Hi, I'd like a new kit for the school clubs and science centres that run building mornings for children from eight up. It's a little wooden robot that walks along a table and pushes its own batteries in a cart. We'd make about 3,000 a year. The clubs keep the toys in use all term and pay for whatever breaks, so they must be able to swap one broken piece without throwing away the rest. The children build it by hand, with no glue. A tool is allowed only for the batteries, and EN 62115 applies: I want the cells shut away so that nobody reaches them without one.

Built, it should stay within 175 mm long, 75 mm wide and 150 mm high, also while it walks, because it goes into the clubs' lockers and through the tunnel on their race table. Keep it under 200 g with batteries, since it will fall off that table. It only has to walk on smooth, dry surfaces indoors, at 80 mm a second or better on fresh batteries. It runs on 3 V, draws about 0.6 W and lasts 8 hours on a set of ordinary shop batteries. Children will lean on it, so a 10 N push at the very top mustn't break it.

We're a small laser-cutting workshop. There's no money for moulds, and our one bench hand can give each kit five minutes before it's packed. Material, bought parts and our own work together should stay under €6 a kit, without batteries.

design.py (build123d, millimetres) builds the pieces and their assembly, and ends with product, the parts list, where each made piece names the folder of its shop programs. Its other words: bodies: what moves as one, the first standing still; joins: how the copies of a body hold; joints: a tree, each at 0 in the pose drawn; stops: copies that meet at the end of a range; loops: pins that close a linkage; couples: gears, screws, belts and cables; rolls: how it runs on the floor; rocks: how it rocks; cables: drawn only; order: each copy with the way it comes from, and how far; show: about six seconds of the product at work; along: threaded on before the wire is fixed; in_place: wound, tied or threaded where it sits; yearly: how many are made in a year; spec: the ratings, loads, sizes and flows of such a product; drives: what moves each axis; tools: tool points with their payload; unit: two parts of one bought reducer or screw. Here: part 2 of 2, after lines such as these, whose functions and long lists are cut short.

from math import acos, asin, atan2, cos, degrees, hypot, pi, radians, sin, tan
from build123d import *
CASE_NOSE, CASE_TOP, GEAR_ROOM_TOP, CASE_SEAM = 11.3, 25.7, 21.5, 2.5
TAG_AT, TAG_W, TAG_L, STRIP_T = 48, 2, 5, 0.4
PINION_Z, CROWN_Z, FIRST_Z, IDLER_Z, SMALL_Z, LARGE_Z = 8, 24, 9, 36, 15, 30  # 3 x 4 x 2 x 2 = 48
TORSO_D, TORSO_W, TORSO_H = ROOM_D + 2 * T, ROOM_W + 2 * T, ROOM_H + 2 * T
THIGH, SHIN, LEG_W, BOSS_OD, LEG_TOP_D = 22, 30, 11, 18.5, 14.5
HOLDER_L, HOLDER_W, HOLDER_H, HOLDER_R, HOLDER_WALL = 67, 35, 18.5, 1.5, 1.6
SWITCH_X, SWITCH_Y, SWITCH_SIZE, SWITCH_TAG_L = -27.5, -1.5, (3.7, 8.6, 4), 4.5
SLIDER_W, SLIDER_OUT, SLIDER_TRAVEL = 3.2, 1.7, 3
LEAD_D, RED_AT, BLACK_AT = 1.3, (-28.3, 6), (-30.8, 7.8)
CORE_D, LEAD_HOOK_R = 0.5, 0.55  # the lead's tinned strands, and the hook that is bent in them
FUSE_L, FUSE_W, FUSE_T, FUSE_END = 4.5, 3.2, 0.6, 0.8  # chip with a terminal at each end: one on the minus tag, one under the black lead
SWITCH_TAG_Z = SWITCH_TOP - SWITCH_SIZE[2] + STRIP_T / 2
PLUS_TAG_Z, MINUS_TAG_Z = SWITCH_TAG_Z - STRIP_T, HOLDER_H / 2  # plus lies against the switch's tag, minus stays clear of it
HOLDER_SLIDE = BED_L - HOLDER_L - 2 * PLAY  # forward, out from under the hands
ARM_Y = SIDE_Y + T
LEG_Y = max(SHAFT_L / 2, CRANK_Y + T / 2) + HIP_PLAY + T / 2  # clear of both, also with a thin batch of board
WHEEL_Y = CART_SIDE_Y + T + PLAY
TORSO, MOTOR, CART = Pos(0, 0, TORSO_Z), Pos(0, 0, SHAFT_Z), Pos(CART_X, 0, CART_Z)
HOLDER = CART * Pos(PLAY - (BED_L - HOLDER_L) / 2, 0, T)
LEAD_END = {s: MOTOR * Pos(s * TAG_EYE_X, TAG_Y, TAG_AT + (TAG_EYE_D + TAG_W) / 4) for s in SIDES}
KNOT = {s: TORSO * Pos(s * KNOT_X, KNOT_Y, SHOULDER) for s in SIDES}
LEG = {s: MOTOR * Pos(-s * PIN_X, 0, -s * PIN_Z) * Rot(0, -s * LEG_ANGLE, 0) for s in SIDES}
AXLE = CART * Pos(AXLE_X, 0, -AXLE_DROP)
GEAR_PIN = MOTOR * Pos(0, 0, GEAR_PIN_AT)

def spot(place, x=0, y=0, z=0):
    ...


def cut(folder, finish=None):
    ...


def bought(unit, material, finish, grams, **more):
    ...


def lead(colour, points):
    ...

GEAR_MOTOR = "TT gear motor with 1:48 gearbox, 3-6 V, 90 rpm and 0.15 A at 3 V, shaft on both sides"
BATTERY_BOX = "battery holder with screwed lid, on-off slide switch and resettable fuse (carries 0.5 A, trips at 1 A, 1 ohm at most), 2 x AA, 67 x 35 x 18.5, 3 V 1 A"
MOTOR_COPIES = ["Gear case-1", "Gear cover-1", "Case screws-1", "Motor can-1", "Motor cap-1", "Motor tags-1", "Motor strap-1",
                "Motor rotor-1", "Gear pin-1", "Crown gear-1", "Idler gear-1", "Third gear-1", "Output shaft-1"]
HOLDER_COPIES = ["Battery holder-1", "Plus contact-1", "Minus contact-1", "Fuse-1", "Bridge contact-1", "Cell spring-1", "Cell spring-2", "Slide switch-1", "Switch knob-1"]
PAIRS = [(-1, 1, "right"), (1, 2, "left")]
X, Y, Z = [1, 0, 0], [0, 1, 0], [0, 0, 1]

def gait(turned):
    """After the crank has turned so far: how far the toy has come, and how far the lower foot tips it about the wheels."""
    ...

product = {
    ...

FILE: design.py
    "pieces": {
        "Torso side": cut("torso_side"),
        "Torso back": cut("torso_back"),
        "Chest with head": cut("chest"),
        "Torso top": cut("torso_top"),
        "Torso bottom": cut("torso_bottom"),
        "Arm": cut("arm"),
        "Shoulder key": cut("shoulder_key"),
        "Crank spacer": cut("crank_spacer", "MDF"),
        "Crank": cut("crank", "MDF"),
        "Crank pin": cut("crank_pin", "MDF"),
        "Leg": cut("leg"),
        "Guide pin": cut("guide_pin"),
        "Foot": cut("foot"),
        "Cart side": cut("cart_side"),
        "Cart floor": cut("cart_floor"),
        "Cart back": cut("cart_back"),
        "Cart front": cut("cart_front"),
        "Wheel": cut("wheel"),
        "Wheel pin": cut("wheel_pin"),
        "Rubber band": bought("rubber band, 20 round, 1.6 x 1.8 before it is stretched, wound three times", "rubber NR", "black rubber", 0.2),
        "Gear case": bought(GEAR_MOTOR, "ABS", "yellow plastic", 4.6),
        "Gear cover": bought(GEAR_MOTOR, "ABS", "yellow plastic", 2.9),
        "Case screws": bought(GEAR_MOTOR, "steel", "zinc steel", 0.8),
        "Motor can": bought(GEAR_MOTOR, "steel", "zinc steel", 16),  # its mass includes magnets and armature
        "Motor cap": bought(GEAR_MOTOR, "PA6", "white plastic", 1.2),
        "Motor tags": bought(GEAR_MOTOR, "brass", "brass", 0.02),
        "Motor strap": bought(GEAR_MOTOR, "PVC", "clear", 0.3, flexible=True),
        "Motor rotor": bought(GEAR_MOTOR, "steel", "steel", 1),
        "Gear pin": bought(GEAR_MOTOR, "steel", "steel", 0.4),
        "Crown gear": bought(GEAR_MOTOR, "acetal (POM)", "white plastic", 0.4),
        "Idler gear": bought(GEAR_MOTOR, "acetal (POM)", "white plastic", 1),
        "Third gear": bought(GEAR_MOTOR, "acetal (POM)", "white plastic", 0.6),
        "Output shaft": bought(GEAR_MOTOR, "acetal (POM)", "white plastic", 1.3),
        "Battery holder": bought(BATTERY_BOX, "ABS", "black plastic", 14),
        "Battery lid": bought(BATTERY_BOX, "ABS", "black plastic", 3.6),
        "Lid screw": bought(BATTERY_BOX, "steel", "zinc steel", 0.2),
        "Plus contact": bought(BATTERY_BOX, "steel", "nickel", 0.3),
        "Minus contact": bought(BATTERY_BOX, "steel", "nickel", 0.3),
        "Fuse": bought(BATTERY_BOX, "copper", "tin", 0.04),  # copper foil on a conductive polymer
        "Bridge contact": bought(BATTERY_BOX, "steel", "nickel", 0.7),
        "Cell spring": bought(BATTERY_BOX, "spring steel", "nickel", 0.1, flexible=True),
        "Slide switch": bought(BATTERY_BOX, "steel", "zinc steel", 0.5),
        "Switch knob": bought(BATTERY_BOX, "ABS", "black plastic", 0.1),
        "Cell": {"bought": "CELL AA", "grams": 23},
        "Lead end": bought("stripped and tinned wire end of the holder's own 26 AWG lead", "copper", "tin", 0.006),
        **{f"{colour} lead knot": bought("knot tied in the holder's own 26 AWG lead", "PVC", f"{colour.lower()} plastic", 0.05) for colour in ("Red", "Black")},
    },
    "bodies": {
        "frame": ["Torso side-1"],
        "cranks": ["Output shaft-1", "Crank spacer-1", "Crank spacer-2", "Crank-1", "Crank-2", "Crank pin-1", "Crank pin-2"],
        **{f"{side} leg": [f"Leg-{n}", f"Guide pin-{n}", f"Foot-{n}", f"Rubber band-{n}"] for s, n, side in PAIRS},
        **{f"{side} wheel": [f"Wheel-{n}"] for s, n, side in PAIRS},
        "third gear": ["Third gear-1"],
        "idler gear": ["Idler gear-1"],
        "crown gear": ["Crown gear-1"],
        "rotor": ["Motor rotor-1"],
        "knob": ["Switch knob-1"],
    },
    # The boards need no glue and no screws: each tab is squeezed between the crush ribs of its slot, and feet, wheel pins and hands snap.
    # Finger joints, floor tabs and halvings are open on one side, so "press" grips there on two flanks, not all round
    "joins": [
        *[[f"{a}-{n}", f"{b}-1", "press"] for n in (1, 2) for a, b in (
            ("Torso side", "Torso back"), ("Torso side", "Chest with head"), ("Torso side", "Torso top"), ("Torso side", "Torso bottom"),
            ("Crank", "Output shaft"), ("Cart side", "Cart floor"), ("Cart side", "Cart back"), ("Cart side", "Cart front"))],
        *[[f"{a}-{n}", f"{b}-{n}", "press"] for n in (1, 2) for a, b in (
            ("Shoulder key", "Arm"), ("Shoulder key", "Torso side"), ("Crank pin", "Crank"), ("Guide pin", "Leg"))],
        ["Gear case-1", "Torso bottom-1", "press"],
        *[[f"{a}-{n}", f"{b}-{n}", "snap"] for n in (1, 2) for a, b in (("Wheel pin", "Cart side"), ("Foot", "Leg"))],
        *[[f"Arm-{n}", "Cart back-1", "snap"] for n in (1, 2)],
        *[[f"Lead end-{n}", "Motor tags-1", "solder"] for n in (1, 2)],
        *[[f"Rubber band-{n}", f"Foot-{n}", "tie"] for n in (1, 2)],
        ["Battery lid-1", "Cart floor-1", "rests"],
    ],
    "joints": [
        {"name": "crank", "type": "hinge", "on": "frame", "moves": "cranks", "at": spot(MOTOR), "axis": Y},
        *[{"name": f"{side} hip", "type": "hinge", "on": "cranks", "moves": f"{side} leg", "at": spot(LEG[s], y=s * LEG_Y), "axis": Y} for s, n, side in PAIRS],
        *[{"name": f"{side} wheel", "type": "hinge", "on": "frame", "moves": f"{side} wheel", "at": spot(AXLE, y=s * WHEEL_Y), "axis": Y} for s, n, side in PAIRS],
        {"name": "third gear", "type": "hinge", "on": "frame", "moves": "third gear", "at": spot(GEAR_PIN), "axis": Y},
        {"name": "idler gear", "type": "hinge", "on": "frame", "moves": "idler gear", "at": spot(MOTOR), "axis": Y},
        {"name": "crown gear", "type": "hinge", "on": "frame", "moves": "crown gear", "at": spot(GEAR_PIN), "axis": Y},
        {"name": "rotor", "type": "hinge", "on": "frame", "moves": "rotor", "at": spot(MOTOR, z=CASE_TOP), "axis": Z},
        {"name": "switch", "type": "slide", "on": "frame", "moves": "knob", "at": spot(HOLDER, SWITCH_X, SWITCH_Y, HOLDER_H), "axis": [0, -1, 0], "range": [0, SLIDER_TRAVEL]},
    ],
    "stops": [{"joint": "switch", "at": at, "between": ["Switch knob-1", "Slide switch-1"]} for at in (0, SLIDER_TRAVEL)],
    "loops": [{"type": "slot", "between": ["frame", f"{side} leg"], "at": spot(LEG[s], y=s * ARM_Y, z=THIGH), "axis": Y, "along": Z} for s, n, side in PAIRS],
    "couples": [
        {"follows": "third gear", "drive": "crank", "ratio": -LARGE_Z / SMALL_Z, "between": ["Third gear-1", "Output shaft-1"], "unit": True},
        {"follows": "idler gear", "drive": "third gear", "ratio": -LARGE_Z / SMALL_Z, "between": ["Idler gear-1", "Third gear-1"], "unit": True},
        {"follows": "crown gear", "drive": "idler gear", "ratio": -IDLER_Z / FIRST_Z, "between": ["Crown gear-1", "Idler gear-1"], "unit": True},
        {"follows": "rotor", "drive": "crown gear", "ratio": CROWN_Z / PINION_Z, "between": ["Motor rotor-1", "Crown gear-1"], "unit": True},
    ],
    # At 3 V and 90 rpm without load. Walking asks 0.007 N m on average and 0.015 at most with waxed pivots, which leaves 75 rpm and
    # about 90 mm/s, or 82 with the fuse's full 1 ohm; dry it asks 0.013 and, for a moment in each step, 0.022. The rubber band alone carries the standing foot's 0.8 to 1.1 N,
    # with the heel 0.8 clear at least, and grips 0.6 N or more against 0.1 N of drag from waxed wheels, 0.2 from dry ones.
    "drives": [{"joint": "crank", "by": ["Motor can-1", "Motor rotor-1"], "rated": 0.02, "peak": 0.04, "speed": 540}],
    "tools": [{"on": "Cart floor-1", "at": spot(HOLDER), "payload_kg": 0.066}],
    "rolls": {"along": X, "wheels": [[f"{side} wheel", f"Wheel-{n}"] for s, n, side in PAIRS]},
    "rocks": {"axis": Y, "centre": spot(AXLE), "range": [0, 5]},
    # One rail: 3 V from two AA cells in series, 0.2 A walking and 0.5 A stalled; holder, switch and 26 AWG leads bear 1 A.
    # The holder's resettable fuse carries 0.5 A and trips at 1 A. The only bare wire outside the holder is soldered fast to the motor's tags, 16 mm apart and shut in the torso.
    # Cell plus > plus contact > slide switch > red lead > rear motor tag; front motor tag > black lead > fuse > minus contact > spring > cell minus.
    # The switch is the only control and the stop; there is no driver, brake, encoder or sensor. Both leads lie on the frame and pass no joint.
    # They come with the holder, and the maker knots them, hooks them through the eyes of the motor's tags and solders them there.
    "cables": [
        lead("red", [
            (spot(LEAD_END[-1], z=LEAD_HOOK_R), [0.7, -0.4, 1]), (spot(KNOT[-1], y=-LEAD_D / 2, z=-LEAD_D / 2), [1, 0, 1]), (spot(TORSO, -0.5, -8.3, TORSO_H), [0.7, -0.1, 1]),
            ([3.5, -13, 98], [0.55, -0.8, 0]), ([7.5, -23.5, 87], [0.2, -0.3, -1]), ([14, -24, 76], [1, 0.2, -0.7]),
            ([33, -16, 69], [1, 0.6, -0.35]), ([52, -1.5, 62], [1, 0.9, -0.6]),
            (spot(HOLDER, *RED_AT, HOLDER_H + 5), [0, 0, -1]), (spot(HOLDER, *RED_AT, SWITCH_TAG_Z + STRIP_T / 2), [0, 0, -1])]),
        lead("black", [
            (spot(LEAD_END[1], z=LEAD_HOOK_R), [-0.7, -0.4, 1]), (spot(KNOT[1], y=-LEAD_D / 2, z=-LEAD_D / 2), [-0.5, 0, 1]), (spot(TORSO, 4, -8.4, TORSO_H), [0.3, -0.2, 1]),
            ([8.5, -11.3, 96], [1, -0.6, 0.05]), ([21.5, -13, 89], [1, 0.1, -0.9]), ([42, -3, 68], [1, 0.65, -1]),
            ([51.5, 3.5, 59.5], [1, 0.75, -1.1]), (spot(HOLDER, *BLACK_AT, HOLDER_H + 2), [0, 0, -1]), (spot(HOLDER, *BLACK_AT, MINUS_TAG_Z + STRIP_T / 2 + FUSE_T), [0, 0, -1])]),
    ],
    "order": [  # pivots and guide slots are rubbed with candle wax, which is kept off the tenons
        # The maker wires holder and motor on the open bench; the holder then lies beside the work on its leads
        {"group": "battery", "steps": [
            {"put": HOLDER_COPIES},
            {"put": ["Cell-1", "Cell-2"], "from": [0, 0, -1], "travel": 20},
            {"put": ["Battery lid-1"], "from": [0, 0, -1], "travel": 5},
            {"put": ["Lid screw-1"], "from": [0, 0, -1], "travel": 10}]},
        {"group": "wired motor", "steps": [
            {"put": MOTOR_COPIES},
            {"put": ["Red lead knot-1", "Black lead knot-1"], "in_place": "tied"},
            {"put": ["Lead end-1", "Lead end-2"], "in_place": "threaded"}]},
        {"put": ["Torso side-1"]},
        {"put": ["@wired motor"], "from": Y, "travel": 20},
        {"put": ["Torso back-1", "Chest with head-1"], "from": Y, "travel": 35},
        {"put": ["Torso side-2"], "from": Y, "travel": 15},
        {"put": ["Torso bottom-1"], "from": [0, 0, -1], "travel": 10},
        {"put": ["Torso top-1"], "from": Z, "travel": 40},
        *[step for s, n, side in PAIRS for step in (
            {"put": [f"Arm-{n}"], "from": [0, s, 0], "travel": 10},
            {"put": [f"Shoulder key-{n}"], "from": [0, s, 0], "travel": 12},
            {"put": [f"Crank spacer-{n}"], "from": [0, s, 0], "travel": 12},
            {"group": f"{side} leg", "steps": [  # the pin is pressed home with the crank flat on the bench, not on the shaft
                {"put": [f"Leg-{n}"]},
                {"put": [f"Crank-{n}"], "from": [0, -s, 0], "travel": 10},
                {"put": [f"Crank pin-{n}"], "from": [0, s, 0], "travel": 15},
                {"put": [f"Guide pin-{n}"], "from": [0, s, 0], "travel": 15},
                {"put": [f"Foot-{n}"], "from": [0, -s, 0], "travel": 12},
                {"put": [f"Rubber band-{n}"], "in_place": "wound"}]},
            {"put": [f"@{side} leg"], "from": [0, s, 0], "travel": 40})],
        {"group": "cart", "steps": [
            {"put": ["Cart side-1"]},
            {"put": ["Cart floor-1"], "from": Y, "travel": 10},
            {"put": ["Cart back-1"], "from": Y, "travel": 60},
            {"put": ["Cart side-2"], "from": Y, "travel": 20},
            {"put": ["Cart front-1"], "from": Z, "travel": 25},
            *[{"put": [f"{piece}-{n}"], "from": [0, s, 0], "travel": 16} for s, n, side in PAIRS for piece in ("Wheel", "Wheel pin")]]},
        {"put": ["@cart"], "from": X, "travel": 15},
        # The holder drops level into the front of the bed and slides back under the hands. For new cells it comes out
        # the same way, which takes 78 of the shorter lead's free 90 mm at most, and is turned over above the cart.
        {"put": ["@battery"], "path": [[HOLDER_SLIDE, 0, 0], [0, 0, 45]]},
    ],
    "show": [
        {"move": {"switch": SLIDER_TRAVEL}, "seconds": 0.5},
        *[{"move": gait(turned), "seconds": 0.07, "steady": True} for turned in range(15, 3 * 360 + 1, 15)],
        {"move": {"switch": 0}, "seconds": 0.5},
    ],
    "spec": {"grams": 165, "volts": 3, "watts": 0.6, "run_hours": 8},
}
